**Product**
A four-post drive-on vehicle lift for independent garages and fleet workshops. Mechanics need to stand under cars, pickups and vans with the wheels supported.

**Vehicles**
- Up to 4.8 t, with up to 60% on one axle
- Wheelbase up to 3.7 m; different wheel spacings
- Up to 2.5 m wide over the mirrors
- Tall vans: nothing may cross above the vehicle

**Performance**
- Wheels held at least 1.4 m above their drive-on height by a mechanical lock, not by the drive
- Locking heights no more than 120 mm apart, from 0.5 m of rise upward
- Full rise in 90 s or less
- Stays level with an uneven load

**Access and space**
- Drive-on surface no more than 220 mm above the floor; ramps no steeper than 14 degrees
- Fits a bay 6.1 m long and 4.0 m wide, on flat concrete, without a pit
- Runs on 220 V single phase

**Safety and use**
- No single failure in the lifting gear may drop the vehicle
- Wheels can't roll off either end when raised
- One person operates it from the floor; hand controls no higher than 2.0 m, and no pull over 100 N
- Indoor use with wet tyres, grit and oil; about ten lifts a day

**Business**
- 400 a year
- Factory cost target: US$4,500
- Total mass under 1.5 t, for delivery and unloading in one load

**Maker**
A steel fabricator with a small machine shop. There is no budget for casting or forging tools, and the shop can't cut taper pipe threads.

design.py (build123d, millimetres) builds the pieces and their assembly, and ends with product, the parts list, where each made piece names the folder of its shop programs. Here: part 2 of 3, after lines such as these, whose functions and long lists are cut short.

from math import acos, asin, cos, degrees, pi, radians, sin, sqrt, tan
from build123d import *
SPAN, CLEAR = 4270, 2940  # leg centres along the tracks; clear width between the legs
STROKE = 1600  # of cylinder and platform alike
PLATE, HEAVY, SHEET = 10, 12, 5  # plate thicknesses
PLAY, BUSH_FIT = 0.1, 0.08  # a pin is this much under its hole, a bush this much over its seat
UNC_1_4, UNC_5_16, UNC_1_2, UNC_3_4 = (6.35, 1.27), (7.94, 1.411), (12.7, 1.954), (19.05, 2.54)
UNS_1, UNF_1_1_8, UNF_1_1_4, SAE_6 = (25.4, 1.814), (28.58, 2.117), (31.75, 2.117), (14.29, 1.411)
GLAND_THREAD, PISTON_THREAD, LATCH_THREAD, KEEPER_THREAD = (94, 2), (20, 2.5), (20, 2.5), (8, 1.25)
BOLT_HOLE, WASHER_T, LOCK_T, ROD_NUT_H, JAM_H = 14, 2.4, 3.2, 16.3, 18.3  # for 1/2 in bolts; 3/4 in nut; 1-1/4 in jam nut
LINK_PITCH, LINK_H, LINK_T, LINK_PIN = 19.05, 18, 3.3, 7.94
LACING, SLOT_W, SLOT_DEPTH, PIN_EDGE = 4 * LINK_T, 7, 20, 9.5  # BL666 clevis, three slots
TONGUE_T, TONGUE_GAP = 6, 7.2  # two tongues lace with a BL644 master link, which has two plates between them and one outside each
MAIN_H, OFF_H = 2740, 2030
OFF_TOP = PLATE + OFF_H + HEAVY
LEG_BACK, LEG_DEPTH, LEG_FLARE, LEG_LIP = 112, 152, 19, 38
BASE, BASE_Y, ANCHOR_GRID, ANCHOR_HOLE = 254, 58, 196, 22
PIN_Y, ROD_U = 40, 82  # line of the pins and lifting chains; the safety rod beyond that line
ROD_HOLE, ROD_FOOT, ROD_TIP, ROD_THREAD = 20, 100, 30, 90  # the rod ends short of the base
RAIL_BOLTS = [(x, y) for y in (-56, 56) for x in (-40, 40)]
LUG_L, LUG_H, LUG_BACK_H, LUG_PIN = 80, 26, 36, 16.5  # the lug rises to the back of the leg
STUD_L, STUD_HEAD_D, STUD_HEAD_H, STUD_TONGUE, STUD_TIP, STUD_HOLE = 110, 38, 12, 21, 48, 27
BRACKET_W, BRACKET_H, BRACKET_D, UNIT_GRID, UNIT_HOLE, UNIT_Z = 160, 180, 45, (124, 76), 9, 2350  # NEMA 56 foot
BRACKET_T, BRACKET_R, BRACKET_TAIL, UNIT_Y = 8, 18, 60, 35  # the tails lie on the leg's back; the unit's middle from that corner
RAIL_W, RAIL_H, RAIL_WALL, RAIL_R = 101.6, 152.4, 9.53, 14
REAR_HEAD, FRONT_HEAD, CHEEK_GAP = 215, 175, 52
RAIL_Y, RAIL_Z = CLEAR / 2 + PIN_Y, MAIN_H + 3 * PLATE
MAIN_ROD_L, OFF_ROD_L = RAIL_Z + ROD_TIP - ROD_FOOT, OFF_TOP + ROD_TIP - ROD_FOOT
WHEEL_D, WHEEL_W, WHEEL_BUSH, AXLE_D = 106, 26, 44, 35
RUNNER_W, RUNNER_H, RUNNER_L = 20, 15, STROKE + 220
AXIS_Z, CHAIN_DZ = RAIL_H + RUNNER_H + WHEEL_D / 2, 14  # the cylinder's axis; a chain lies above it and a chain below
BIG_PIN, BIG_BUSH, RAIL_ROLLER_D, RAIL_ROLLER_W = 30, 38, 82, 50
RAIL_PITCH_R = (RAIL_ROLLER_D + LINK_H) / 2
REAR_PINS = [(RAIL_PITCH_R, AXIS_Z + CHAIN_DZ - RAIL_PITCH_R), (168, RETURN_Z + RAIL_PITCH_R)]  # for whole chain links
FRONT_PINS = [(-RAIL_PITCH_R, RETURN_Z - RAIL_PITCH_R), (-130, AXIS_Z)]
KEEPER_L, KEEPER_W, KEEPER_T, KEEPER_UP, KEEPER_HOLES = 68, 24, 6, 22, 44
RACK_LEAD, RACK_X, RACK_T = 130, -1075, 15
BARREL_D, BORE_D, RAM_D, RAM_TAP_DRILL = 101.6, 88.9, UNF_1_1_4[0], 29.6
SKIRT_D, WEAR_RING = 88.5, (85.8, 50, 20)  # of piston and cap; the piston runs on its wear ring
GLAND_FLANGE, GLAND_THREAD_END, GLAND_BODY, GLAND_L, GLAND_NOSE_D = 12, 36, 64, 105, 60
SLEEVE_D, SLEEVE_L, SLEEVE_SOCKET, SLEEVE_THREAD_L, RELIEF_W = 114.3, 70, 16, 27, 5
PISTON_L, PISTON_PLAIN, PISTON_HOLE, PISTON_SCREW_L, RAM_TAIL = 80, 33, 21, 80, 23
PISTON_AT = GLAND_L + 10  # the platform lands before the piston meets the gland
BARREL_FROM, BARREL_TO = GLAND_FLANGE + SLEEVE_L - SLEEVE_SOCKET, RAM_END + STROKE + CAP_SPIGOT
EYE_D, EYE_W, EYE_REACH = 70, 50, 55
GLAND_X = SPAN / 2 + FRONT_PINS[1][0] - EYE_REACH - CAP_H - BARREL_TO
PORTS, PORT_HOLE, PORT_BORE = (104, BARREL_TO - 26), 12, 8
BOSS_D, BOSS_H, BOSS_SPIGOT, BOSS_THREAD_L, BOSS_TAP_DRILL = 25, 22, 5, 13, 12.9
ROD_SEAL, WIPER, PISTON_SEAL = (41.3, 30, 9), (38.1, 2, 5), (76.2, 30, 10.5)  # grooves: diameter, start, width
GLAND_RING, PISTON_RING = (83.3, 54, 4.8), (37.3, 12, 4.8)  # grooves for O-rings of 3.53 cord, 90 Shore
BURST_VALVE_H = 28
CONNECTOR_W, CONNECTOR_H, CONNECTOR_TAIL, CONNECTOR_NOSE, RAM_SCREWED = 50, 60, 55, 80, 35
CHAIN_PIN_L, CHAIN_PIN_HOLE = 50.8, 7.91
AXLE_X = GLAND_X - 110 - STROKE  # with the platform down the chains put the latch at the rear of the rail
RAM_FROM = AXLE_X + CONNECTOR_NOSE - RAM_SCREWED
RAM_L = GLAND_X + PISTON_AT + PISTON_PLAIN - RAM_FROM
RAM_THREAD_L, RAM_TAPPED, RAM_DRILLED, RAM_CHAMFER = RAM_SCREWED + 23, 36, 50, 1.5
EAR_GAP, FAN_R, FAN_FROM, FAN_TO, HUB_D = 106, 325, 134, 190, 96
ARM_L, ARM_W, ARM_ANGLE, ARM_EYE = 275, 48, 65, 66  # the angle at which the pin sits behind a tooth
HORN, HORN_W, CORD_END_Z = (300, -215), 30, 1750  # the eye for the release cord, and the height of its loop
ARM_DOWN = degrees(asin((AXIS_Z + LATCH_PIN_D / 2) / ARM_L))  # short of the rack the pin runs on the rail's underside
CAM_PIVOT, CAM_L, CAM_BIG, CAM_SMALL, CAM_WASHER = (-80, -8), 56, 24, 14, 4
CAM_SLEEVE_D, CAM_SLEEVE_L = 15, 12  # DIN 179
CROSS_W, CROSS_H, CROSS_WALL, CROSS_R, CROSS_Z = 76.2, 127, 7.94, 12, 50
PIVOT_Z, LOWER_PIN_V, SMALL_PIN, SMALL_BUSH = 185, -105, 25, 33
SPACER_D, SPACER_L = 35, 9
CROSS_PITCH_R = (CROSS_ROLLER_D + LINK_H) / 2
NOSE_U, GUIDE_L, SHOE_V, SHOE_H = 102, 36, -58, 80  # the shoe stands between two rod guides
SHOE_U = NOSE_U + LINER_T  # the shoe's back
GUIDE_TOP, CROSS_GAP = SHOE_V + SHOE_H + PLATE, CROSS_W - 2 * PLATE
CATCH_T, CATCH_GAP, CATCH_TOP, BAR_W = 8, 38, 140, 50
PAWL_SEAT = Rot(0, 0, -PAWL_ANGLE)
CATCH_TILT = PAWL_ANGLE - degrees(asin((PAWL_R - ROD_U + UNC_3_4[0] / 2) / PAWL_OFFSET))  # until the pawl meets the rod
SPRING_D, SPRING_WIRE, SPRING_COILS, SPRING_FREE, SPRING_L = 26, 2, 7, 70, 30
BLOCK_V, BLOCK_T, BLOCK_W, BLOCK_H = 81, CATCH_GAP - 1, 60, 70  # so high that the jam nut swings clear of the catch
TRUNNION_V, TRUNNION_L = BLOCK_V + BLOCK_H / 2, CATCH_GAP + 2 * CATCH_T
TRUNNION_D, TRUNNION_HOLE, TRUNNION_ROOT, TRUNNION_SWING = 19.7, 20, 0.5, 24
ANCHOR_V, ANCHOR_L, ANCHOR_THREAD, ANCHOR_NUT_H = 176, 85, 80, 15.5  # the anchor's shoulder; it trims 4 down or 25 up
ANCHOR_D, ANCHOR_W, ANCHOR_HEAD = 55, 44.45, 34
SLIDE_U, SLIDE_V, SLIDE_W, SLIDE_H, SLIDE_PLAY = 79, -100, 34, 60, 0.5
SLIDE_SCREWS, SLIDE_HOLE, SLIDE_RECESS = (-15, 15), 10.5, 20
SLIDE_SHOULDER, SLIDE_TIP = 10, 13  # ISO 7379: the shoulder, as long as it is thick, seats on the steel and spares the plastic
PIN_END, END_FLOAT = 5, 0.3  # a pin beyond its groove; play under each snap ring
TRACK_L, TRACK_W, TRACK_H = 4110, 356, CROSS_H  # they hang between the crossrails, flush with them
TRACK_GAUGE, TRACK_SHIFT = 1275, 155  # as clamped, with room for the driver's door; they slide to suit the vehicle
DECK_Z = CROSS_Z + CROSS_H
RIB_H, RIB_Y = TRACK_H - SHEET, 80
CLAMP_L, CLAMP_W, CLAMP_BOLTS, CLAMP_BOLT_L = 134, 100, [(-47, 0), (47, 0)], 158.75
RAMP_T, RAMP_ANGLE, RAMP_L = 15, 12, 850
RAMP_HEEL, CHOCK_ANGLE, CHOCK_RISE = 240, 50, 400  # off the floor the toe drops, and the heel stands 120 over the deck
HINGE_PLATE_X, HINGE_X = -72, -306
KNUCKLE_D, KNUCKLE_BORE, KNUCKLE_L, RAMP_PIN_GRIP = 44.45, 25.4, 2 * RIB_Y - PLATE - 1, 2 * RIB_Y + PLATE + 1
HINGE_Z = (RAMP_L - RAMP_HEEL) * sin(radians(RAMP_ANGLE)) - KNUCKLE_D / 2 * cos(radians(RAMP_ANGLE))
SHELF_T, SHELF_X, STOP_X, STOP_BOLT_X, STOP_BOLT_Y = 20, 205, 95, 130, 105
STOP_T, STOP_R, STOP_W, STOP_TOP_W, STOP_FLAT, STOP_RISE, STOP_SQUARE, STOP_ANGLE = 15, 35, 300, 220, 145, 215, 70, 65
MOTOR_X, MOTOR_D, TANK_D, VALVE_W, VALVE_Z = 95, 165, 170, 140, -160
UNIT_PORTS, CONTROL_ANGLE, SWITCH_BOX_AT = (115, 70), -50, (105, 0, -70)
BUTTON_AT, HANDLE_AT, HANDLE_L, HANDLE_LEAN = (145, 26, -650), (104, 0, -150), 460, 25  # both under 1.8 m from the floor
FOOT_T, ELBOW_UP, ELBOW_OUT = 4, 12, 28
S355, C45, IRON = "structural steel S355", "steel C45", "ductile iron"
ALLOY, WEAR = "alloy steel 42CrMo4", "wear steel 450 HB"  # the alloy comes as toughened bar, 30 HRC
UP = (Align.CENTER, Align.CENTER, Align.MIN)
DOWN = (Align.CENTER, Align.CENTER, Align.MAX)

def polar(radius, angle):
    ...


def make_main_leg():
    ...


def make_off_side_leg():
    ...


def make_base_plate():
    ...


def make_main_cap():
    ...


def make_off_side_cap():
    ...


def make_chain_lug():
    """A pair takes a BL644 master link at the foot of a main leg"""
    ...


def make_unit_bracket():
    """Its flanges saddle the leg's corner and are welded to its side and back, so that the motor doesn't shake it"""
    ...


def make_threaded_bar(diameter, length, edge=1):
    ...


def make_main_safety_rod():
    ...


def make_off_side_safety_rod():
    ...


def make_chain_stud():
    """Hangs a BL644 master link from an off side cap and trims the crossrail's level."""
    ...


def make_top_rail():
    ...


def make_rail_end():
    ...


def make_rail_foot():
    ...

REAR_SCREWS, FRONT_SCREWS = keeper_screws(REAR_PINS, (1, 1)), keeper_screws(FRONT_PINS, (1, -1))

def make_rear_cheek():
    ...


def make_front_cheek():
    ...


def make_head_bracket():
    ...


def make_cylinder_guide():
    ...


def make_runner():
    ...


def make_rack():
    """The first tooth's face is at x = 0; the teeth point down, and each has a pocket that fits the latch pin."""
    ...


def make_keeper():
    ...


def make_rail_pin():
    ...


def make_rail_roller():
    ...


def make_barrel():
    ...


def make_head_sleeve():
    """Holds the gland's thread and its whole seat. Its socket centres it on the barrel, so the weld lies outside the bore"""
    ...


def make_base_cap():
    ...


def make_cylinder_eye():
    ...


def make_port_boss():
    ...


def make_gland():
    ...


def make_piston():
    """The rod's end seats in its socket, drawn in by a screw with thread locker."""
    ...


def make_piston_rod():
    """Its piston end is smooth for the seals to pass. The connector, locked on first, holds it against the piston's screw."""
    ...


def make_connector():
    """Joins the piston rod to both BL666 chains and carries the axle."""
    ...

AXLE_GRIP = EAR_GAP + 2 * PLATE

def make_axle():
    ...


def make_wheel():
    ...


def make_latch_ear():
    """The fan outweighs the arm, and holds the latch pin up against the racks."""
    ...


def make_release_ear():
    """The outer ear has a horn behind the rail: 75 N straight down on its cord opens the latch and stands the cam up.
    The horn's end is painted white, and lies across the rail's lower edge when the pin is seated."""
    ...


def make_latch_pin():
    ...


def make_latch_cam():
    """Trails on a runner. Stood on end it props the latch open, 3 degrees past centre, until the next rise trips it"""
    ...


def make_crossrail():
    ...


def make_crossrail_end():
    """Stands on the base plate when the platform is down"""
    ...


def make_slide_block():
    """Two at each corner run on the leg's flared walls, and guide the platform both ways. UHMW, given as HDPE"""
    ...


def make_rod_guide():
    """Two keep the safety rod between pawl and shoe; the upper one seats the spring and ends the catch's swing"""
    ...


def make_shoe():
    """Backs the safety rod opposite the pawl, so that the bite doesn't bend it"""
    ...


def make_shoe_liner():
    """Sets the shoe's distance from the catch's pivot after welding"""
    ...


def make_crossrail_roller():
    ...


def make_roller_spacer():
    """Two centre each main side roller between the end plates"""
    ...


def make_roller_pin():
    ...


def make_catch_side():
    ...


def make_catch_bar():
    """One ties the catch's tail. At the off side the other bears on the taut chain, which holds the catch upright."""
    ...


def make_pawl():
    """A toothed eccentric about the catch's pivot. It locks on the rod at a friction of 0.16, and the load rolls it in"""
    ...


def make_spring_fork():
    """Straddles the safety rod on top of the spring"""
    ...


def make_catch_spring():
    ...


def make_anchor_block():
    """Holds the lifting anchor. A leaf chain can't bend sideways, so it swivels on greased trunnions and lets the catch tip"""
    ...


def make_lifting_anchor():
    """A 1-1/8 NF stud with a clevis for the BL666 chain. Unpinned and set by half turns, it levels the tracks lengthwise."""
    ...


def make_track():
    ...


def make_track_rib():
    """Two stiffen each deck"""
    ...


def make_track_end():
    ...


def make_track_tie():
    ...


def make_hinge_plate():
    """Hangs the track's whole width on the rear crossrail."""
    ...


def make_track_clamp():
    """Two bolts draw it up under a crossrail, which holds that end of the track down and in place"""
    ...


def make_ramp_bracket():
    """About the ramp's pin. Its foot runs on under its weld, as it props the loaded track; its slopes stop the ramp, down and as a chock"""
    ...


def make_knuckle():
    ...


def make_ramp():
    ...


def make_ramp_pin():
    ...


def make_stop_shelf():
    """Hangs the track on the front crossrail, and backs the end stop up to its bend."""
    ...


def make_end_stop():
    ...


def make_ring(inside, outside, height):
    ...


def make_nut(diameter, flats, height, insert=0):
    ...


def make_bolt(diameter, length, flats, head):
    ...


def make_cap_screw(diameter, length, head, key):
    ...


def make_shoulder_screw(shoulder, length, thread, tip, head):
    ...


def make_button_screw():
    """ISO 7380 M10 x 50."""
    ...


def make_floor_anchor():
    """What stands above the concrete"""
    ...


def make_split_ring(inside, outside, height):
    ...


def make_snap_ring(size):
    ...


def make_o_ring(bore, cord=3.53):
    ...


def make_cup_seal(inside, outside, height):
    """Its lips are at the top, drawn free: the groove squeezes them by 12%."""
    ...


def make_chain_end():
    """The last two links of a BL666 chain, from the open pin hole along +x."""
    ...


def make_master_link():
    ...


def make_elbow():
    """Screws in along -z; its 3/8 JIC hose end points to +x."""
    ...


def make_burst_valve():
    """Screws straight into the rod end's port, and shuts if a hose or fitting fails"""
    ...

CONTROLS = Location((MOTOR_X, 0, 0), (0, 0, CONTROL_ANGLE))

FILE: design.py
def make_power_unit():
    """Motor, switch box with a drop station for the button, pump and valve body, and tank."""
    with BuildPart() as unit:
        Box(FOOT_T, BRACKET_W, 130, align=(Align.MIN, Align.CENTER, Align.CENTER))
        with Locations(Plane.YZ.offset(FOOT_T)), GridLocations(*UNIT_GRID, 2, 2):
            Hole(UNIT_HOLE / 2, FOOT_T)
        Box(30, 80, 130, align=(Align.MIN, Align.CENTER, Align.CENTER))
        for diameter, top, bottom in ((MOTOR_D + 5, 120, 80), (MOTOR_D, 80, -100), (VALVE_W + 10, -100, VALVE_Z + 25),
                                      (TANK_D, VALVE_Z - 25, -690), (TANK_D + 4, -296, -304), (TANK_D + 4, -486, -494)):
            with Locations((MOTOR_X, 0, top)):
                Cylinder(diameter / 2, top - bottom, align=DOWN)
        with Locations((MOTOR_X, 0, VALVE_Z)):
            Box(VALVE_W - 30, VALVE_W, 50)
        with Locations(*[Location((x, -VALVE_W / 2, VALVE_Z), (90, 0, 0)) for x in UNIT_PORTS]):
            Hole(SAE_6[0] / 2, 14)
        with Locations(CONTROLS):
            with Locations(SWITCH_BOX_AT):
                Box(70, 70, 110)
                with Locations((10, 0, 55)):
                    Cylinder(12, 20, align=UP)  # cord gland
            with Locations(Pos(BUTTON_AT) * Pos(-25, 0, 0)):
                Box(50, 50, 80)  # button station
                Cylinder(8, SWITCH_BOX_AT[2] - BUTTON_AT[2], align=UP)  # its conduit
            with Locations((HANDLE_AT[0] - 20, 0, HANDLE_AT[2])):
                Box(64, 30, 24)  # lowering valve
            with Locations(HANDLE_AT):
                Box(30, 12.4, 24, mode=Mode.SUBTRACT)
            with Locations(Location(BUTTON_AT, (0, 90, 0))):
                Hole(8.1, 12)
        with Locations((MOTOR_X + 68, 12, VALVE_Z - 25)):
            Cylinder(11, 26, align=UP)  # breather
    return unit.part


def make_push_button():
    with BuildPart() as button:
        Cylinder(8, 18)
        fillet(button.edges().sort_by(Axis.Z)[-1], 4)
    return button.part


def make_lowering_handle():
    with BuildPart() as handle:
        Cylinder(10, 12, rotation=(90, 0, 0))
        with Locations(Rot(0, -HANDLE_LEAN, 0)):
            Cylinder(5, HANDLE_L, align=DOWN)
            with Locations((0, 0, -HANDLE_L)):
                Sphere(17)
    return handle.part


if __name__ == "__main__":
    ALONG_X, ALONG_Y = Location(Plane.YZ), Location(Plane.XZ)  # a piece's z points to +x, or to -y
    FLIP = Rot(180, 0, 0)
    ends = (-SPAN / 2, SPAN / 2)
    mains = [Pos(x, CLEAR / 2, 0) for x in ends]
    offs = [Location((x, -CLEAR / 2, 0), (0, 0, 180)) for x in ends]
    legs = mains + offs
    pivots = [leg * Pos(0, PIN_Y, PIVOT_Z) * ALONG_X for leg in legs]
    lower_pins = [pivot * Pos(0, LOWER_PIN_V) for pivot in pivots[:2]]
    cross_rollers = lower_pins + pivots[2:]
    pawls = [pivot * PAWL_SEAT for pivot in pivots]
    rods = [leg * Pos(0, PIN_Y + ROD_U, 0) for leg in legs]
    rod_tops = [RAIL_Z] * 2 + [OFF_TOP] * 2
    rod_unders = [MAIN_H + PLATE] * 2 + [OFF_H + PLATE] * 2
    lugs = [leg * Pos(0, PIN_Y + CROSS_PITCH_R, PLATE) * ALONG_X for leg in mains]
    studs = [leg * Pos(0, PIN_Y + CROSS_PITCH_R, OFF_TOP) for leg in offs]
    links = [lug * Location((0, LUG_PIN, 0), (0, 0, 90)) for lug in lugs]
    links += [s * Pos(0, 0, STUD_TIP - STUD_L - STUD_HEAD_H - STUD_TONGUE + PIN_EDGE) * ALONG_X * Rot(0, 0, -90) for s in studs]
    anchors = [leg * Pos(0, PIN_Y, PIVOT_Z) for leg in mains]
    clevises = [anchor * Pos(0, 0, ANCHOR_V + ANCHOR_HEAD - PIN_EDGE) * ALONG_Y for anchor in anchors]
    slides = [pivot * Pos(SLIDE_U, SLIDE_V) * turn * Pos(0, 0, CROSS_W / 2) for pivot in pivots for turn in (Pos(), FLIP)]
    floor_bolts = [leg * Pos(0, BASE_Y, PLATE) * at for leg in legs for at in GridLocations(ANCHOR_GRID, ANCHOR_GRID, 2, 2)]

    rail = Pos(0, RAIL_Y, RAIL_Z)
    rear, front = heads = [rail * Pos(x, 0, 0) for x in ends]
    pins = [head * ALONG_Y * Pos(at) for head, places in ((rear, REAR_PINS), (front, FRONT_PINS)) for at in places]
    pins[3] *= Rot(0, 0, 180)  # the cylinder's pin has its keeper underneath
    cheek_face = CHEEK_GAP / 2 + PLATE
    keeper_seats = [head * ALONG_Y * Pos(*at, cheek_face + KEEPER_T)
                    for head, places in ((rear, REAR_SCREWS), (front, FRONT_SCREWS)) for at in places]
    rail_bolts = [head * Pos(at) for head in heads for at in RAIL_BOLTS]
    cylinder = rail * Pos(GLAND_X, 0, AXIS_Z) * ALONG_X
    bosses = [rail * Pos(GLAND_X + x, 0, AXIS_Z + BARREL_D / 2) for x in PORTS]
    carriage = rail * Pos(AXLE_X, 0, AXIS_Z)
    axle = carriage * ALONG_Y
    wheels = [axle * Pos(0, 0, side * (EAR_GAP + CONNECTOR_W) / 4) for side in (1, -1)]
    chain_pins = [axle * Pos(PIN_EDGE - CONNECTOR_TAIL, z) for z in (CHAIN_DZ, -CHAIN_DZ)]
    latch = axle * Rot(0, 0, ARM_ANGLE - ARM_DOWN)
    latch_pin = latch * Pos(polar(ARM_L, -ARM_ANGLE))
    cam_pivot = latch * Pos(*CAM_PIVOT, EAR_GAP / 2)
    cam_lean = degrees(asin((cam_pivot.position.Z - RAIL_Z - RAIL_H - RUNNER_H - CAM_BIG) / CAM_L))
    cam_seat = cam_pivot * Pos(0, 0, -2 * CAM_WASHER)

    tracks = [Pos(0, TRACK_SHIFT + y, CROSS_Z) for y in (-TRACK_GAUGE / 2, TRACK_GAUGE / 2)]
    saddles = [track * Pos(x, 0, TRACK_H) for track in tracks for x in ends]
    hinges = [saddle * Pos(HINGE_X, 0, HINGE_Z - DECK_Z) for saddle in saddles[::2]]
    shelves = saddles[1::2]
    stop_bolts = [shelf * Pos(STOP_BOLT_X, y, 0) for shelf in shelves for y in (-STOP_BOLT_Y, STOP_BOLT_Y)]
    clamp_bolts = [saddle * Pos(*at, -CROSS_H - HEAVY) * FLIP for saddle in saddles for at in CLAMP_BOLTS]

    unit = mains[1] * Location((-LEG_BACK / 2, LEG_DEPTH, UNIT_Z), (0, 0, 180 - LEG_FLARE)) * Pos(BRACKET_D, UNIT_Y, 0)
    unit_bolts = [unit * ALONG_X * at for at in GridLocations(*UNIT_GRID, 2, 2)]
    unit_elbows = [unit * Pos(x, -VALVE_W / 2, VALVE_Z) * ALONG_Y * Rot(0, 0, 90) for x in UNIT_PORTS]
    cylinder_elbows = [boss * Location((0, 0, z), (0, 0, 15)) for boss, z in zip(bosses, (BOSS_H + BURST_VALVE_H, BOSS_H))]
    button, handle = unit * CONTROLS * Location(BUTTON_AT, (0, 90, 0)), unit * CONTROLS * Pos(HANDLE_AT)

    def each(piece, places):
        return [place * piece for place in places]

    def both(places, z):
        """Two places at each one, z to either side and facing away from each other."""
        return [place * turn * Pos(0, 0, z) for place in places for turn in (Pos(), FLIP)]

    def pair(places, gap, thickness):
        """Two like plates at each place, with a gap between them."""
        return [place * Pos(0, 0, z) for place in places for z in (-gap / 2 - thickness, gap / 2)]

    def lifted(places, *heights):
        return [place * Pos(0, 0, z) for place in places for z in heights]

    assembly = Compound(children=[
        *each(make_base_plate(), [leg * Pos(0, BASE_Y, 0) for leg in legs]),  # Base plate
        *each(make_main_leg(), lifted(mains, PLATE)),  # Main leg
        *each(make_off_side_leg(), lifted(offs, PLATE)),  # Off side leg
        *each(make_main_cap(), lifted(mains, PLATE + MAIN_H)),  # Main cap
        *each(make_off_side_cap(), lifted(offs, PLATE + OFF_H)),  # Off side cap

        *each(make_chain_lug(), pair(lugs, TONGUE_GAP, TONGUE_T)),  # Chain lug
        unit * make_unit_bracket(),  # Unit bracket-1
        *each(make_floor_anchor(), floor_bolts),  # Floor anchor
        *each(make_main_safety_rod(), lifted(rods[:2], ROD_FOOT)),  # Main safety rod
        *each(make_off_side_safety_rod(), lifted(rods[2:], ROD_FOOT)),  # Off side safety rod
        *each(make_nut(UNC_3_4[0], 28.6, ROD_NUT_H), [rod * Pos(0, 0, z) * FLIP for rod, z in zip(rods, rod_unders)]
              + [rod * Pos(0, 0, z) for rod, z in zip(rods, rod_tops)]),  # Rod nut
        *each(make_chain_stud(), lifted(studs, STUD_TIP - STUD_L)),  # Chain stud
        *each(make_ring(27, 50.8, 3.4), studs),  # Stud washer
        *each(make_nut(UNS_1[0], 36.5, 22, 5.4), lifted(studs, 3.4)),  # Stud locknut
        *each(make_master_link(), links),  # Chain master link

        rear * Pos(REAR_HEAD + PLATE, 0, RAIL_H / 2) * make_top_rail(),  # Top rail-1
        *each(make_rail_end(), [rear * Pos(REAR_HEAD, 0, 0) * ALONG_X, front * Pos(-FRONT_HEAD - PLATE, 0, 0) * ALONG_X]),  # Rail end
        *each(make_rail_foot(), [rear * Pos(0, 0, -PLATE), front * Rot(0, 180, 0)]),  # Rail foot
        *each(make_rear_cheek(), pair([rear * ALONG_Y], CHEEK_GAP, PLATE)),  # Rear cheek
        *each(make_front_cheek(), pair([front * ALONG_Y], CHEEK_GAP, PLATE)),  # Front cheek
        *each(make_head_bracket(), [head * Pos(x, cheek_face + KEEPER_T, z) * ALONG_Y
                                    for head, x, z in ((rear, 108, 225), (front, -35, 150))]),  # Head bracket
        *each(make_rack(), pair([rail * Pos(RACK_X, 0, 0) * ALONG_Y], RAIL_W - 2 * RACK_T, RACK_T)),  # Rack
        *each(make_runner(), [rail * Pos(AXLE_X - 180, side * (RAIL_W - RUNNER_W) / 2, RAIL_H) for side in (-1, 1)]),  # Runner
        *each(make_cylinder_guide(), pair([rail * Pos(260, 0, 130) * ALONG_Y], RAIL_W, KEEPER_T)),  # Cylinder guide
        *each(make_rail_roller(), pins[:3]),  # Rail roller
        *each(make_ring(BIG_PIN, BIG_BUSH + BUSH_FIT, RAIL_ROLLER_W), lifted(pins[:3], -RAIL_ROLLER_W / 2)),  # Rail roller bush
        *each(make_rail_pin(), lifted(pins, -cheek_face)),  # Rail pin
        *each(make_keeper(), [pin * Pos(0, KEEPER_UP, cheek_face) for pin in pins]),  # Keeper
        *each(make_ring(8.1, 14.8, 2), keeper_seats),  # Keeper lock washer

        *each(make_bolt(KEEPER_THREAD[0], 16, 13, 5.3), lifted(keeper_seats, 2)),  # Keeper screw
        *each(make_bolt(UNC_1_2[0], 44.5, 19, 8), [at * Pos(0, 0, -2 * PLATE - WASHER_T) * FLIP for at in rail_bolts]),  # Bolt
        *each(make_ring(13.5, 27, WASHER_T), lifted(rail_bolts, -2 * PLATE - WASHER_T, 0)
              + lifted(stop_bolts, SHELF_T + STOP_T, -WASHER_T) + clamp_bolts),  # Washer
        *each(make_ring(13, 22, LOCK_T), lifted(rail_bolts, WASHER_T) + lifted(stop_bolts, -WASHER_T - LOCK_T)
              + lifted(clamp_bolts, WASHER_T)),  # Lock washer
        *each(make_nut(UNC_1_2[0], 19, 11), lifted(rail_bolts, WASHER_T + LOCK_T)
              + [at * Pos(0, 0, -WASHER_T - LOCK_T) * FLIP for at in stop_bolts]),  # Nut

        cylinder * make_barrel(),  # Barrel-1
        cylinder * Pos(0, 0, GLAND_FLANGE) * make_head_sleeve(),  # Head sleeve-1
        cylinder * Pos(0, 0, BARREL_TO) * make_base_cap(),  # Base cap-1
        front * ALONG_Y * Pos(*FRONT_PINS[1], -EYE_W / 2) * make_cylinder_eye(),  # Cylinder eye-1
        *each(make_port_boss(), bosses),  # Port boss
        bosses[0] * Pos(0, 0, BOSS_H) * make_burst_valve(),  # Hose burst valve-1
        cylinder * make_gland(),  # Gland-1
        cylinder * Pos(0, 0, GLAND_RING[1] + GLAND_RING[2] / 2) * make_o_ring(82.14),  # Gland O-ring-1
        cylinder * Pos(0, 0, ROD_SEAL[1]) * make_cup_seal(RAM_D, ROD_SEAL[0], 8),  # Rod seal-1
        cylinder * Pos(0, 0, WIPER[1] + WIPER[2]) * FLIP * make_cup_seal(RAM_D, WIPER[0], 4.6),  # Wiper-1
        rail * Pos(RAM_FROM, 0, AXIS_Z) * ALONG_X * make_piston_rod(),  # Piston rod-1
        cylinder * Pos(0, 0, PISTON_AT) * make_piston(),  # Piston-1
        cylinder * Pos(0, 0, PISTON_AT + PISTON_RING[1] + PISTON_RING[2] / 2) * make_o_ring(31.34),  # Piston O-ring-1
        cylinder * Pos(0, 0, PISTON_AT + sum(PISTON_SEAL[1:])) * FLIP * make_cup_seal(PISTON_SEAL[0], BORE_D, 9.5),  # Piston seal-1
        cylinder * Pos(0, 0, PISTON_AT + WEAR_RING[1] + PLAY) * make_split_ring(WEAR_RING[0], BORE_D - PLAY, 19.7),  # Wear ring-1
        cylinder * Pos(0, 0, PISTON_AT + PISTON_L) * make_ring(21, 37, 3),  # Piston washer-1
        cylinder * Pos(0, 0, PISTON_AT + PISTON_L + 3) * make_cap_screw(PISTON_THREAD[0], PISTON_SCREW_L, 30, 17),  # Piston screw-1
        carriage * Pos(CONNECTOR_NOSE, 0, 0) * ALONG_X * make_nut(RAM_D, 47.6, JAM_H),  # Jam nut-1

        carriage * make_connector(),  # Connector-1
        *each(make_threaded_bar(LINK_PIN, CHAIN_PIN_L), lifted(chain_pins, -CHAIN_PIN_L / 2)),  # Chain pin
        *each(make_chain_end(), [at * Rot(0, 0, 180) for at in chain_pins] + [at * Rot(0, 0, 90) for at in clevises]),  # Lifting chain end
        axle * make_axle(),  # Axle-1
        *each(make_snap_ring(AXLE_D), both([axle], AXLE_GRIP / 2 + END_FLOAT)),  # Axle snap ring
        *each(make_wheel(), wheels),  # Wheel
        *each(make_ring(AXLE_D, WHEEL_BUSH + BUSH_FIT, 25), lifted(wheels, -12.5)),  # Wheel bush
        latch * Pos(0, 0, EAR_GAP / 2) * make_latch_ear(),  # Latch ear-1
        latch * Pos(0, 0, -EAR_GAP / 2 - PLATE) * make_release_ear(),  # Release ear-1
        latch_pin * make_latch_pin(),  # Latch pin-1
        *each(make_ring(21, 37, 3), both([latch_pin], AXLE_GRIP / 2)),  # Latch washer
        *each(make_nut(LATCH_THREAD[0], 30, 18, 6), both([latch_pin], AXLE_GRIP / 2 + 3)),  # Latch locknut
        cam_seat * Location((0, 0, -PLATE - 1), (0, 0, 180 + cam_lean - ARM_ANGLE + ARM_DOWN)) * make_latch_cam(),  # Latch cam-1
        cam_seat * FLIP * make_ring(10, CAM_SLEEVE_D, CAM_SLEEVE_L),  # Cam sleeve-1
        cam_seat * FLIP * Pos(0, 0, CAM_SLEEVE_L) * make_button_screw(),  # Cam screw-1
        *each(make_ring(10.5, 25, CAM_WASHER), lifted([cam_pivot], -2 * CAM_WASHER, -CAM_WASHER, PLATE)),  # Cam washer
        cam_pivot * Pos(0, 0, PLATE + CAM_WASHER) * make_nut(10, 16, 8.4, 3),  # Cam locknut-1

        *each(make_crossrail(), [Location((x, -CLEAR / 2, CROSS_Z + CROSS_H / 2), (0, 0, 90)) for x in ends]),  # Crossrail
        *each(make_crossrail_end(), pair(pivots, CROSS_GAP, PLATE)),  # Crossrail end
        *each(make_slide_block(), slides),  # Slide block
        *each(make_shoulder_screw(SLIDE_SHOULDER, SLIDE_SHOULDER, KEEPER_THREAD[0], SLIDE_TIP, 16),
              [at * Pos(0, v, SLIDE_SHOULDER) for at in slides for v in SLIDE_SCREWS]),  # Slide screw
        *each(make_rod_guide(), lifted(rods, PIVOT_Z + SHOE_V - PLATE, PIVOT_Z + SHOE_V + SHOE_H)),  # Rod guide
        *each(make_shoe(), [leg * Pos(0, PIN_Y + SHOE_U, PIVOT_Z + SHOE_V + SHOE_H / 2) * ALONG_Y for leg in legs]),  # Shoe
        *each(make_shoe_liner(), [leg * Pos(0, PIN_Y + SHOE_U - PLATE, PIVOT_Z + SHOE_V + SHOE_H / 2) * ALONG_Y for leg in legs]),  # Shoe liner
        *each(make_crossrail_roller(), cross_rollers),  # Crossrail roller
        *each(make_ring(SMALL_PIN, SMALL_BUSH + BUSH_FIT, 35), lifted(cross_rollers, -17.5)),  # Crossrail bush
        *each(make_roller_spacer(), both(lower_pins, CROSS_GAP / 2 - SPACER_L - PLAY)),  # Roller spacer
        *each(make_roller_pin(), pivots + lower_pins),  # Roller pin
        *each(make_snap_ring(SMALL_PIN), both(pivots + lower_pins, CROSS_W / 2 + END_FLOAT)),  # Snap ring
        *each(make_catch_side(), pair(pivots, CATCH_GAP, CATCH_T)),  # Catch side
        *each(make_catch_bar(), [pivot * Location((u, v, 0), (0, 0, lean)) * Rot(-90, 0, 0) for pivot in pivots
                                 for u, v, lean in ((CROSS_PITCH_R + LINK_H / 2, 110, -90), (-80, 44, -26))]),  # Catch bar
        *each(make_spring_fork(), [leg * Pos(0, PIN_Y, PIVOT_Z + GUIDE_TOP + SPRING_L) for leg in legs]),  # Spring fork
        *each(make_pawl(), pawls),  # Pawl
        *each(make_catch_spring(), lifted(rods, PIVOT_Z + GUIDE_TOP)),  # Catch spring
        *each(make_anchor_block(), lifted(anchors, BLOCK_V)),  # Anchor block
        *each(make_lifting_anchor(), lifted(anchors, ANCHOR_V)),  # Lifting anchor
        *each(make_nut(UNF_1_1_8[0], 42.9, ANCHOR_NUT_H), lifted(anchors, BLOCK_V + BLOCK_H)),  # Anchor locknut
        *each(make_shoulder_screw(LINK_PIN, ANCHOR_W, UNC_1_4[0], 11, 11.1), lifted(clevises, ANCHOR_W / 2)),  # Chain bolt
        *each(make_nut(UNC_1_4[0], 11.1, 5.6, 2.4), [at * FLIP * Pos(0, 0, ANCHOR_W / 2) for at in clevises]),  # Chain locknut

        *each(make_track(), [track * Pos(-TRACK_L / 2, 0, 0) for track in tracks]),  # Track
        *each(make_track_rib(), pair([track * ALONG_Y for track in tracks], 2 * RIB_Y - PLATE, PLATE)),  # Track rib
        *each(make_track_tie(), tracks),  # Track tie
        *each(make_track_end(), pair([track * ALONG_X for track in tracks], TRACK_L, PLATE)),  # Track end
        *each(make_track_clamp(), lifted(saddles, -CROSS_H - HEAVY)),  # Track clamp
        *each(make_bolt(UNC_1_2[0], CLAMP_BOLT_L, 19, 8), lifted(clamp_bolts, WASHER_T + LOCK_T)),  # Clamp bolt
        *each(make_hinge_plate(), saddles[::2]),  # Hinge plate
        *each(make_ramp_bracket(), pair([hinge * ALONG_Y for hinge in hinges], 2 * RIB_Y - PLATE, PLATE)),  # Ramp bracket
        *each(make_knuckle(), lifted([hinge * ALONG_Y for hinge in hinges], -KNUCKLE_L / 2)),  # Knuckle
        *each(make_ramp(), lifted([hinge * Rot(0, -RAMP_ANGLE, 0) for hinge in hinges], KNUCKLE_D / 2)),  # Ramp
        *each(make_ramp_pin(), [hinge * ALONG_Y for hinge in hinges]),  # Ramp pin
        *each(make_snap_ring(SMALL_PIN), both([hinge * ALONG_Y for hinge in hinges], RAMP_PIN_GRIP / 2 + END_FLOAT)),  # Snap ring
        *each(make_stop_shelf(), shelves),  # Stop shelf
        *each(make_end_stop(), [shelf * Pos(STOP_X, 0, SHELF_T) for shelf in shelves]),  # End stop

        *each(make_bolt(UNC_1_2[0], 57.2, 19, 8), lifted(stop_bolts, SHELF_T + STOP_T + WASHER_T)),  # Stop bolt

        unit * make_power_unit(),  # Power unit-1
        button * make_push_button(),  # Push button-1
        handle * make_lowering_handle(),  # Lowering handle-1
        *each(make_elbow(), cylinder_elbows + unit_elbows),  # Elbow
        *each(make_bolt(UNC_5_16[0], 25.4, 12.7, 5.2), [at * Pos(0, 0, -BRACKET_T) * FLIP for at in unit_bolts]),  # Unit bolt
        *each(make_nut(UNC_5_16[0], 12.7, 6.7, 2.5), lifted(unit_bolts, FOOT_T)),  # Unit locknut
    ])

    def copies(name, *numbers):
        return [f"{name}-{n}" for n in numbers]

    def xyz(place, *offset):
        return list((place * Pos(*offset or (0, 0, 0))).position)

    def way(place, *direction):
        return list(Vector(xyz(place, *direction)) - place.position)

    def thread(male, size, start, end):
        return {"male": male, "d": size[0], "pitch": size[1], "from": [0, 0, start], "to": [0, 0, end]}

    def made(material, finish, *names, **more):
        return {name: {"folder": name.lower().replace(" ", "_"), "material": material, "finish": finish, **more} for name in names}

    def bought(name, *threads, material="steel", finish="zinc steel", **more):
        return {"bought": name, "material": material, "finish": finish, "threads": list(threads), **more}

    BLUE, BLACK = "#1f4f9e paint", "blackened steel"
    POWER_UNIT = "hydraulic power unit 220 V 2.2 kW, 7.6 l/min, with drop push button, check, relief (172 bar) and lowering valves"
    pieces = {
        **made(S355, BLUE, "Base plate", "Main leg", "Off side leg", "Main cap", "Off side cap", "Unit bracket", "Top rail",
               "Rail end", "Rail foot", "Rear cheek", "Front cheek", "Head bracket", "Cylinder guide", "Barrel", "Base cap",
               "Cylinder eye", "Port boss", "Crossrail", "Crossrail end", "Rod guide", "Track", "Track rib", "Track tie",
               "Track end", "Track clamp", "Hinge plate", "Ramp bracket", "Knuckle", "Ramp", "Stop shelf", "End stop",
               "Catch side", "Catch bar", "Spring fork"),
        **made(S355, BLACK, "Anchor block", threads=[thread(False, UNF_1_1_8, 0, BLOCK_H)]),
        **made(S355, BLUE, "Head sleeve", threads=[thread(False, GLAND_THREAD, 0, SLEEVE_THREAD_L)]),
        **made(S355, "zinc steel", "Keeper", "Roller spacer"),
        **made(WEAR, BLUE, "Chain lug", "Rack", "Runner", "Shoe", "Shoe liner", "Latch ear", "Release ear"),
        **made(WEAR, BLACK, "Latch cam"),
        **made("HDPE", "white plastic", "Slide block"),
        **made(C45, "steel", "Main safety rod", threads=[thread(True, UNC_3_4, MAIN_ROD_L - ROD_THREAD, MAIN_ROD_L)]),
        **made(C45, "steel", "Off side safety rod", threads=[thread(True, UNC_3_4, OFF_ROD_L - ROD_THREAD, OFF_ROD_L)]),
        **made(C45, "zinc steel", "Ramp pin"),
        **made(C45, BLACK, "Rail roller", "Crossrail roller"),
        **made(C45, "chrome", "Piston rod", threads=[thread(True, UNF_1_1_4, 0, RAM_THREAD_L),
                                                     thread(False, PISTON_THREAD, RAM_L, RAM_L - RAM_TAPPED)]),
        **made(ALLOY, BLACK, "Rail pin", "Axle", "Wheel", "Latch pin", "Roller pin", "Pawl", "Chain stud"),
        **made(ALLOY, BLACK, "Lifting anchor", threads=[thread(True, UNF_1_1_8, -ANCHOR_L, ANCHOR_THREAD - ANCHOR_L)]),
        **made(ALLOY, BLACK, "Connector", threads=[{**thread(False, UNF_1_1_4, 0, 0), "from": [CONNECTOR_NOSE, 0, 0],
                                                    "to": [CONNECTOR_NOSE - RAM_SCREWED - 5, 0, 0]}]),
        **made(IRON, "cast iron", "Gland", threads=[thread(True, GLAND_THREAD, GLAND_FLANGE + RELIEF_W, GLAND_THREAD_END)]),
        **made(IRON, "cast iron", "Piston"),
        **made("spring steel", BLACK, "Catch spring"),
        "Floor anchor": bought("wedge anchor 3/4 x 4-3/4 in with nut and washer"),
        "Rod nut": bought("hex nut 3/4-10 UNC", thread(False, UNC_3_4, 0, ROD_NUT_H)),
        "Stud washer": bought("washer 1 in SAE"),
        "Stud locknut": bought("nylon-insert lock nut 1-14 UNS", thread(False, UNS_1, 0, 22)),
        "Bolt": bought("hex bolt 1/2-13 UNC x 1-3/4 in, grade 8", thread(True, UNC_1_2, -8, -44.5)),
        "Stop bolt": bought("hex bolt 1/2-13 UNC x 2-1/4 in, grade 8", thread(True, UNC_1_2, -25.4, -57.2)),

        "Clamp bolt": bought("hex bolt 1/2-13 UNC x 6-1/4 in, grade 8", thread(True, UNC_1_2, 38.1 - CLAMP_BOLT_L, -CLAMP_BOLT_L)),
        "Slide screw": bought("shoulder screw ISO 7379 10 x 10, M8", thread(True, KEEPER_THREAD, -SLIDE_SHOULDER, -SLIDE_SHOULDER - SLIDE_TIP),
                              finish=BLACK),
        "Washer": bought("washer 1/2 in SAE"),
        "Lock washer": bought("lock washer 1/2 in"),
        "Nut": bought("hex nut 1/2-13 UNC", thread(False, UNC_1_2, 0, 11)),
        "Keeper screw": {"bought": "ISO4017 M8x16"},
        "Keeper lock washer": bought("spring lock washer DIN 127 B8"),
        "Piston screw": {"bought": "ISO4762 M20x80"},  # class 12.9
        "Piston washer": {"bought": "ISO7089 M20"},
        "Latch washer": {"bought": "ISO7089 M20"},
        "Latch locknut": {"bought": "ISO7040 M20"},
        "Cam locknut": {"bought": "ISO7040 M10"},
        "Cam screw": {"bought": "ISO7380 M10x50"},
        "Cam sleeve": bought("hardened bush DIN 179 10 x 15 x 12", finish=BLACK),
        "Cam washer": bought("washer DIN 7349 10.5"),
        "Anchor locknut": bought("jam nut 1-1/8-12 UNF", thread(False, UNF_1_1_8, 0, ANCHOR_NUT_H)),
        "Chain bolt": bought("shoulder bolt 5/16 x 1-3/4 in", thread(True, UNC_1_4, -ANCHOR_W, -ANCHOR_W - 11), finish=BLACK),
        "Chain locknut": bought("nylon-insert lock nut 1/4-20 UNC", thread(False, UNC_1_4, 0, 5.6)),
        "Unit bolt": bought("hex bolt 5/16-18 UNC x 1 in", thread(True, UNC_5_16, 0, -25.4)),
        "Unit locknut": bought("nylon-insert lock nut 5/16-18 UNC", thread(False, UNC_5_16, 0, 6.7)),
        "Jam nut": bought("jam nut 1-1/4-12 UNF", thread(False, UNF_1_1_4, 0, JAM_H), finish=BLACK),  # unplated steel, as the rod's thread
        "Chain pin": bought("hardened dowel pin 5/16 x 2 in", finish=BLACK),
        "Lifting chain end": bought("leaf chain BL666, end links", finish=BLACK),
        "Chain master link": bought("leaf chain BL644, master link", finish=BLACK),
        **{name: bought(f"circlip DIN 471 {size}", material="spring steel", finish=BLACK, flexible=True)
           for name, size in (("Axle snap ring", AXLE_D), ("Snap ring", SMALL_PIN))},
        **{name: bought(f"graphite-plugged solid bronze bush {size}", material="phosphor bronze", finish="bronze") for name, size
           in (("Rail roller bush", "30 x 38 x 50"), ("Wheel bush", "35 x 44 x 25"), ("Crossrail bush", "25 x 33 x 35"))},
        "Gland O-ring": {"bought": "ORING 82.14x3.53", "material": "rubber NBR"},
        "Piston O-ring": {"bought": "ORING 31.34x3.53", "material": "rubber NBR"},
        **{name: bought(f"polyurethane {size} in", material="TPU", finish="black rubber") for name, size
           in (("Rod seal", "U-cup seal 1-1/4 x 1-5/8"), ("Wiper", "rod wiper 1-1/4 x 1-1/2"), ("Piston seal", "U-cup seal 3 x 3-1/2"))},
        "Wear ring": bought("piston guide strip 1.5 x 20", material="PTFE", finish="brown plastic", flexible=True),
        "Hose burst valve": bought("hose burst valve SAE 6, 350 bar, shuts at 25 l/min", thread(True, SAE_6, 0, -10),
                                   thread(False, SAE_6, BURST_VALVE_H, BURST_VALVE_H - BOSS_THREAD_L)),
        "Elbow": bought("swivel elbow SAE 6 O-ring port to 3/8 JIC", thread(True, SAE_6, 0, -10)),
        "Power unit": bought(POWER_UNIT, *[{**thread(False, SAE_6, 0, 0), "from": [x, -VALVE_W / 2, VALVE_Z],
                                            "to": [x, 14 - VALVE_W / 2, VALVE_Z]} for x in UNIT_PORTS],
                             finish="dark grey paint", grams=32000),
        "Push button": bought(POWER_UNIT, material="ABS", finish="#c0281e plastic"),
        "Lowering handle": bought(POWER_UNIT, finish=BLACK),
    }

    X, Y, Z, MINUS_X, MINUS_Y, MINUS_Z = [1, 0, 0], [0, 1, 0], [0, 0, 1], [-1, 0, 0], [0, -1, 0], [0, 0, -1]
    CORNERS, SIDES = (1, 2, 3, 4), (1, 2)  # corners: rear main, front main, rear off side, front off side
    leg_names = copies("Main leg", 1, 2) + copies("Off side leg", 1, 2)
    cap_names = copies("Main cap", 1, 2) + copies("Off side cap", 1, 2)
    rod_names = copies("Main safety rod", 1, 2) + copies("Off side safety rod", 1, 2)
    cheek_names = (copies("Rear cheek", 1, 2), copies("Front cheek", 1, 2))

    def two(name, n):
        """The nth pair of copies."""
        return copies(name, 2 * n - 1, 2 * n)

    def four(name, n):
        return two(name, 2 * n - 1) + two(name, 2 * n)

    bodies = {
        "frame": [],
        "carriage": ["Piston rod-1", "Piston-1", "Piston O-ring-1", "Piston seal-1", "Wear ring-1", "Piston washer-1", "Piston screw-1",
                     "Jam nut-1", "Connector-1", *two("Chain pin", 1), "Axle-1", *two("Axle snap ring", 1)],
        "latch": ["Latch ear-1", "Release ear-1", "Latch pin-1", *two("Latch washer", 1), *two("Latch locknut", 1), "Cam screw-1",
                  "Cam sleeve-1", *copies("Cam washer", 1, 2, 3), "Cam locknut-1"],
        "cam": ["Latch cam-1"],
        "platform": [name for n in SIDES for name in (
            f"Crossrail-{n}", *four("Crossrail end", n), *four("Rod guide", n), *two("Shoe", n), *two("Shoe liner", n),
            *copies("Roller pin", n, n + 2, n + 4),
            *two("Roller spacer", n), *four("Snap ring", n), *two("Snap ring", n + 4), *two("Catch spring", n),
            *four("Slide block", n), *four("Slide screw", n), *four("Slide screw", n + 2),
            f"Track-{n}", *two("Track rib", n), f"Track tie-{n}", *two("Track end", n), f"Hinge plate-{n}", f"Stop shelf-{n}",
            *two("Track clamp", n), *four("Clamp bolt", n), *four("Washer", n + 6), *four("Lock washer", n + 3),
            *two("Ramp bracket", n), f"Ramp pin-{n}", *two("Snap ring", n + 6),
            f"End stop-{n}", *two("Stop bolt", n), *four("Washer", n + 4), *two("Lock washer", n + 4), *two("Nut", n + 4))],
        **{f"wheel {n}": [f"Wheel-{n}", f"Wheel bush-{n}"] for n in SIDES},
        **{f"rail roller {n}": [f"Rail roller-{n}", f"Rail roller bush-{n}"] for n in (1, 2, 3)},
        **{f"crossrail roller {n}": [f"Crossrail roller-{n}", f"Crossrail bush-{n}"] for n in CORNERS},
        **{f"catch {n}": [*two("Catch side", n), *two("Catch bar", n), f"Spring fork-{n}", f"Pawl-{n}"] for n in CORNERS},
        **{f"chain end {n}": [f"Lifting chain end-{n}"] for n in (1, 2, 3, 4)},
        **{f"ramp {n}": [f"Ramp-{n}", f"Knuckle-{n}"] for n in SIDES},
        "button": ["Push button-1"],
        "handle": ["Lowering handle-1"],
    }
    for n in SIDES:
        bodies[f"anchor {n}"] = [f"{name}-{n}" for name in ("Anchor block", "Lifting anchor", "Anchor locknut", "Chain bolt", "Chain locknut")]

    def joined(how, firsts, seconds):
        return [[first, second, how] for first in firsts for second in seconds]

    # All welds are MIG. Base cap and crossrail ends are butt welded, and the welds of racks and runners fill the rail's round corners.
    joins = joined("weld", ["Unit bracket-1"], ["Main leg-2"])
    joins += joined("weld", ["Top rail-1"], two("Rail end", 1) + two("Rail foot", 1) + two("Rack", 1) + two("Runner", 1))
    joins += joined("weld", ["Top rail-1"], two("Cylinder guide", 1))
    joins += joined("weld", ["Barrel-1"], ["Head sleeve-1", "Base cap-1", *two("Port boss", 1)])
    joins += joined("weld", ["Base cap-1"], ["Cylinder eye-1"])
    joins += joined("press", ["Connector-1"], two("Chain pin", 1)) + joined("snap", ["Axle-1"], two("Axle snap ring", 1))
    # O-ring, seal and wear ring are stretched into their grooves
    joins += joined("snap", ["Gland-1"], ["Gland O-ring-1"]) + joined("snap", ["Piston-1"], ["Piston seal-1", "Wear ring-1"])
    joins += [[f"Rail roller-{n}", f"Rail roller bush-{n}", "press"] for n in (1, 2, 3)]
    for n in CORNERS:
        joins += joined("weld", [leg_names[n - 1]], [f"Base plate-{n}", cap_names[n - 1]])
        joins += joined("weld", two("Crossrail end", n), [f"Crossrail-{2 - n % 2}", *two("Rod guide", n), f"Shoe-{n}"])
        joins += joined("weld", [f"Shoe-{n}"], [*two("Rod guide", n), f"Shoe liner-{n}"])
        joins += joined("weld", two("Catch side", n), [*two("Catch bar", n), f"Spring fork-{n}"])
        joins += joined("press", [f"Crossrail roller-{n}"], [f"Crossrail bush-{n}"])
        joins += joined("snap", [f"Roller pin-{n}"], two("Snap ring", n))
    for n in SIDES:
        joins += joined("weld", [f"Base plate-{n}", f"Main leg-{n}"], two("Chain lug", n))
        joins += joined("weld", cheek_names[n - 1], [f"Rail end-{n}", f"Rail foot-{n}"])
        joins += joined("weld", cheek_names[n - 1][:1], [f"Head bracket-{n}"])
        joins += joined("weld", two("Track rib", n), [f"Track-{n}", f"Track tie-{n}", *two("Track end", n)])
        for end, plate in zip(two("Track end", n), (f"Hinge plate-{n}", f"Stop shelf-{n}")):
            joins += joined("weld", [f"Track-{n}"], [end, plate]) + joined("weld", [end], [plate])
        joins += joined("weld", [f"Hinge plate-{n}"], two("Ramp bracket", n)) + joined("weld", [f"Ramp-{n}"], [f"Knuckle-{n}"])
        joins += joined("press", [f"Wheel-{n}"], [f"Wheel bush-{n}"])
        joins += joined("snap", [f"Roller pin-{n + 4}"], two("Snap ring", n + 4))
        joins += joined("snap", [f"Ramp pin-{n}"], two("Snap ring", n + 6))
        # The stud's locknut is an adjuster: its insert locks it, and the chain's pull holds it down on the cap
        joins += [*joined("linked", [f"Chain master link-{n}"], two("Chain lug", n)), [f"Chain master link-{n + 2}", f"Chain stud-{n}", "linked"],
                  [f"Stud washer-{n}", f"Off side cap-{n}", "rests"], [f"Stud locknut-{n}", f"Stud washer-{n}", "rests"]]

    def hinge(name, on, place, sense=1, **more):
        return {"name": name, "type": "hinge", "on": on, "moves": name, "at": xyz(place), "axis": way(place, 0, 0, sense), **more}

    joints = [
        {"name": "ram", "type": "slide", "on": "frame", "moves": "carriage", "at": xyz(cylinder), "axis": X, "range": [0, STROKE],
         "holds_by": "load"},  # oil trapped by the power unit's check valve holds it, and the latch at every tooth
        {"name": "lift", "type": "slide", "on": "frame", "moves": "platform", "at": xyz(rods[0], 0, 0, PIVOT_Z), "axis": Z,
         "range": [0, STROKE]},
        hinge("latch", "carriage", axle, -1, range=[0, 33]),  # a hand can pull it further, until the pin meets the rail again
        hinge("cam", "latch", cam_seat, range=[0, 111]),  # at the end it stands upright and leans on a wheel
        *[hinge(f"wheel {n}", "carriage", wheels[n - 1]) for n in SIDES],
        *[hinge(f"rail roller {n}", "frame", pins[n - 1]) for n in (1, 2, 3)],
        *[hinge(f"crossrail roller {n}", "platform", cross_rollers[n - 1]) for n in CORNERS],
        # Under load the teeth sink about 2 into the rod, and the catch tips on to the upper rod guide, 24 degrees in all
        *[hinge(f"catch {n}", "platform", pivots[n - 1], range=[-2, CATCH_TILT], holds_by="load") for n in CORNERS],
        # Each lifting anchor stays in line with its chain, however far its catch tips
        *[hinge(f"anchor {n}", f"catch {n}", pivots[n - 1] * Pos(0, TRUNNION_V), range=[-TRUNNION_SWING, TRUNNION_SWING], holds_by="load")
          for n in SIDES],
        *[hinge(f"chain end {n}", on, place, range=[-13.8, 13.8], holds_by="load")
          for n, on, place in zip((1, 2, 3, 4), ("carriage", "carriage", "anchor 1", "anchor 2"), chain_pins + clevises)],
        # The floor lifts each ramp's toe; as the platform rises, the toe's weight stands the heel up behind the wheel
        *[hinge(f"ramp {n}", "platform", hinges[n - 1] * ALONG_Y, range=[0, CHOCK_ANGLE - RAMP_ANGLE], holds_by="load",
                after={"ram": CHOCK_RISE}) for n in SIDES],
        {"name": "button", "type": "slide", "on": "frame", "moves": "button", "at": xyz(button), "axis": way(button, 0, 0, -1),
         "range": [0, 3], "holds_by": ["Push button-1", "Power unit-1"]},
        hinge("handle", "frame", handle * ALONG_Y, -1, range=[0, 15], holds_by=["Lowering handle-1", "Power unit-1"]),
    ]

    def chain(*through):
        return {"d": LINK_H, "finish": BLACK, "through": list(through)}

    def hose(*through, d=17):
        return {"d": d, "finish": "black rubber", "through": [["frame", at, direction] for at, direction in through]}

    R, r, tail = RAIL_PITCH_R, CROSS_PITCH_R, 2 * LINK_PITCH
    cord_gland = unit * CONTROLS * Pos(SWITCH_BOX_AT) * Pos(10, 0, 75)
    horn = Pos(xyz(latch, *HORN, -EAR_GAP / 2 - PLATE / 2))
    loop = Pos(horn.position.X, horn.position.Y + 25, CORD_END_Z)
    cables = [
        # BL666 lifting chains: 161 pitches down the rear leg, 369 back through the rail and down the front leg
        chain(["carriage", xyz(chain_pins[0], -tail, 0, 0), MINUS_X], ["frame", xyz(pins[0], 0, R, 0), MINUS_X],
              ["frame", xyz(pins[0], -R, 0, 0), MINUS_Z], ["platform", xyz(clevises[0], 0, tail, 0), MINUS_Z]),
        chain(["carriage", xyz(chain_pins[1], -tail, 0, 0), MINUS_X], ["frame", xyz(pins[1], 0, R, 0), MINUS_X],
              ["frame", xyz(pins[1], -R, 0, 0), MINUS_Z], ["frame", xyz(pins[1], 0, -R, 0), X], ["frame", xyz(pins[2], 0, R, 0), X],
              ["frame", xyz(pins[2], R, 0, 0), MINUS_Z], ["platform", xyz(clevises[1], 0, tail, 0), MINUS_Z]),
        # BL644 crossrail chains: from the main base over one roller, under the other, and up to the stud
        *[chain(["frame", xyz(links[n], LINK_PITCH, 0, 0), Z], ["platform", xyz(lower_pins[n], r, 0, 0), Z],
                ["platform", xyz(lower_pins[n], 0, r, 0), MINUS_Y], ["platform", xyz(pivots[n + 2], 0, -r, 0), MINUS_Y],
                ["platform", xyz(pivots[n + 2], r, 0, 0), Z], ["frame", xyz(links[n + 2], LINK_PITCH, 0, 0), Z]) for n in (0, 1)],
        # The latch's release cord hangs outside the rail, and ends in a spliced loop for the hand
        {"d": 6, "finish": "#c0281e plastic",
         "through": [["latch", xyz(horn), Y], ["latch", xyz(horn, 0, 25, -40), MINUS_Z], ["carriage", xyz(loop, 0, 0, 170), MINUS_Z],
                     ["carriage", xyz(loop, 40, 0, 45), MINUS_Z], ["carriage", xyz(loop), MINUS_X], ["carriage", xyz(loop, -40, 0, 45), Z],
                     ["carriage", xyz(loop, 0, 0, 170), Z]]},
        # 3/8 in hoses: pressure to the rod end, return from the closed end
        hose((xyz(unit_elbows[0], ELBOW_OUT, 0, ELBOW_UP), Z), (xyz(front, -170, 200, -60), Z), (xyz(front, -330, 50, 280), MINUS_X),
             (xyz(cylinder_elbows[0], 200, -15, ELBOW_UP), MINUS_X),
             (xyz(cylinder_elbows[0], ELBOW_OUT, 0, ELBOW_UP), way(cylinder_elbows[0], -1, 0, 0))),
        hose((xyz(unit_elbows[1], ELBOW_OUT, 0, ELBOW_UP), Z), (xyz(front, -110, 190, -40), Z),
             (xyz(front, -120, 90, 240), [-0.3, -0.6, 0.7]),
             (xyz(cylinder_elbows[1], ELBOW_OUT, 0, ELBOW_UP), way(cylinder_elbows[1], -1, 0, 0))),
        # 220 V supply cord, two lines and an earth to the switch box, from the shop's 30 A breaker
        hose((xyz(cord_gland), Z), (xyz(cord_gland, 85, 0, 0), MINUS_Z),
             (xyz(mains[1], -170, 260, 1300), MINUS_Z), (xyz(mains[1], -130, 220, 6), MINUS_Z), d=12),
    ]

    def put(names, direction=Z, travel=200):
        return [{"put": [names] if isinstance(names, str) else names, "from": direction, "travel": travel}]

    def steer(names, *path):
        return [{"put": names, "path": list(path)}]

    def group(name, steps, direction=Z, travel=400, **more):
        """Built aside, then brought in as one."""
        return [{"group": name, "steps": steps}, {"put": ["@" + name], "from": direction, "travel": travel, **more}]

    def from_sides(names, direction, travel=60):
        """The first copy from one side, the second from the other."""
        return put(names[0], direction, travel) + put(names[1], [-d for d in direction], travel)

    def bushed(name, bush, axis, direction):
        return group(name.lower(), put(name) + put(bush, axis, 80), direction)

    def corner_steps(n):
        """Guides, catch, roller, slide blocks, spring and safety rod at one end of a crossrail."""
        out, along = way(pivots[n - 1], 1, 0, 0), way(pivots[n - 1], 0, 0, 1)
        steps = put(two("Rod guide", n), out) + put(f"Shoe-{n}", out)
        steps += steer([f"Shoe liner-{n}"], way(pivots[n - 1], -40, 0, 0), [0, 0, 300])
        catch = put(f"Catch side-{2 * n - 1}") + put([*two("Catch bar", n), f"Spring fork-{n}"], along)
        catch += put(f"Anchor block-{n}", along) if n in SIDES else []
        catch += put(f"Catch side-{2 * n}", along) + put(f"Pawl-{n}", along)
        if n in SIDES:
            catch += group(f"anchor {n}", put(f"Lifting anchor-{n}") + put(f"Anchor locknut-{n}", MINUS_Z))
        steps += [{"group": f"catch {n}", "steps": catch}] + steer([f"@catch {n}"], way(pivots[n - 1], -15, 0, 0), [0, 0, 300])
        steps += bushed(f"Crossrail roller-{n}", f"Crossrail bush-{n}", X, out if n in SIDES else Z)
        steps += put(two("Roller spacer", n), out) if n in SIDES else []
        for pin in (n, n + 4) if n in SIDES else (n,):
            steps += put(f"Roller pin-{pin}", X) + from_sides(two("Snap ring", pin), along)
        for k in (2 * n - 1, 2 * n):
            aside = way(slides[k - 1], 0, 0, 1)
            steps += put(f"Slide block-{k}", aside) + put(two("Slide screw", k), aside)
        return steps + put(f"Catch spring-{n}", out) + put(rod_names[n - 1], Z, 400) + put(f"Rod nut-{n}", Z, 100)

    def end_frame_steps(k):
        """A crossrail with its two legs."""
        steps = put(f"Crossrail-{k}") + put(two("Crossrail end", k), Y) + put(two("Crossrail end", k + 2), MINUS_Y)
        steps += corner_steps(k) + corner_steps(k + 2)
        for n, out in ((k, Y), (k + 2, MINUS_Y)):
            welded = put(f"Base plate-{n}") + (put(two("Chain lug", n)) if n in SIDES else []) + put(leg_names[n - 1]) + put(cap_names[n - 1])
            welded += put("Unit bracket-1", way(unit, 1, 0, 0)) if n == 2 else []
            steps += group(f"leg {n}", welded, out, aside={rod_names[n - 1]: [0, 0, -53], f"Rod nut-{n}": [0, 0, -53]})
        steps += steer([f"Chain stud-{k}"], [0, 0, -150], [0, 400, 0]) + put(f"Stud washer-{k}") + put(f"Stud locknut-{k}")
        return steps + put(f"Rod nut-{k + 6}")

    def track_steps(n):
        steps = put(f"Track-{n}") + put(two("Track rib", n), MINUS_Z) + put(f"Track tie-{n}", MINUS_Z)
        steps += from_sides(two("Track end", n), MINUS_X) + put([f"Hinge plate-{n}", f"Stop shelf-{n}"])
        steps += put(two("Ramp bracket", n), MINUS_Z) + group(f"ramp {n}", put(f"Ramp-{n}") + put(f"Knuckle-{n}", MINUS_Z))
        steps += put(f"Ramp pin-{n}", Y, 450) + from_sides(two("Snap ring", n + 6), MINUS_Y) + put(f"End stop-{n}")
        steps += put(copies("Washer", 4 * n + 13, 4 * n + 15)) + put(two("Stop bolt", n))
        for names in (copies("Washer", 4 * n + 14, 4 * n + 16), two("Lock washer", n + 4), two("Nut", n + 4)):
            steps += put(names, MINUS_Z, 50)
        return steps

    # Rod seal and wiper are folded to enter the gland; chains are threaded as their rollers go in
    rod_steps = put("Piston rod-1") + put("Jam nut-1", MINUS_X) + put("Connector-1", MINUS_X)
    rod_steps += group("gland", put("Gland-1") + put(["Gland O-ring-1", "Rod seal-1", "Wiper-1"], X), X, RAM_L)
    rod_steps += group("piston", put("Piston-1") + put(["Piston O-ring-1", "Piston seal-1", "Wear ring-1"], X), X)
    rod_steps += put("Piston washer-1", X) + put("Piston screw-1", X)
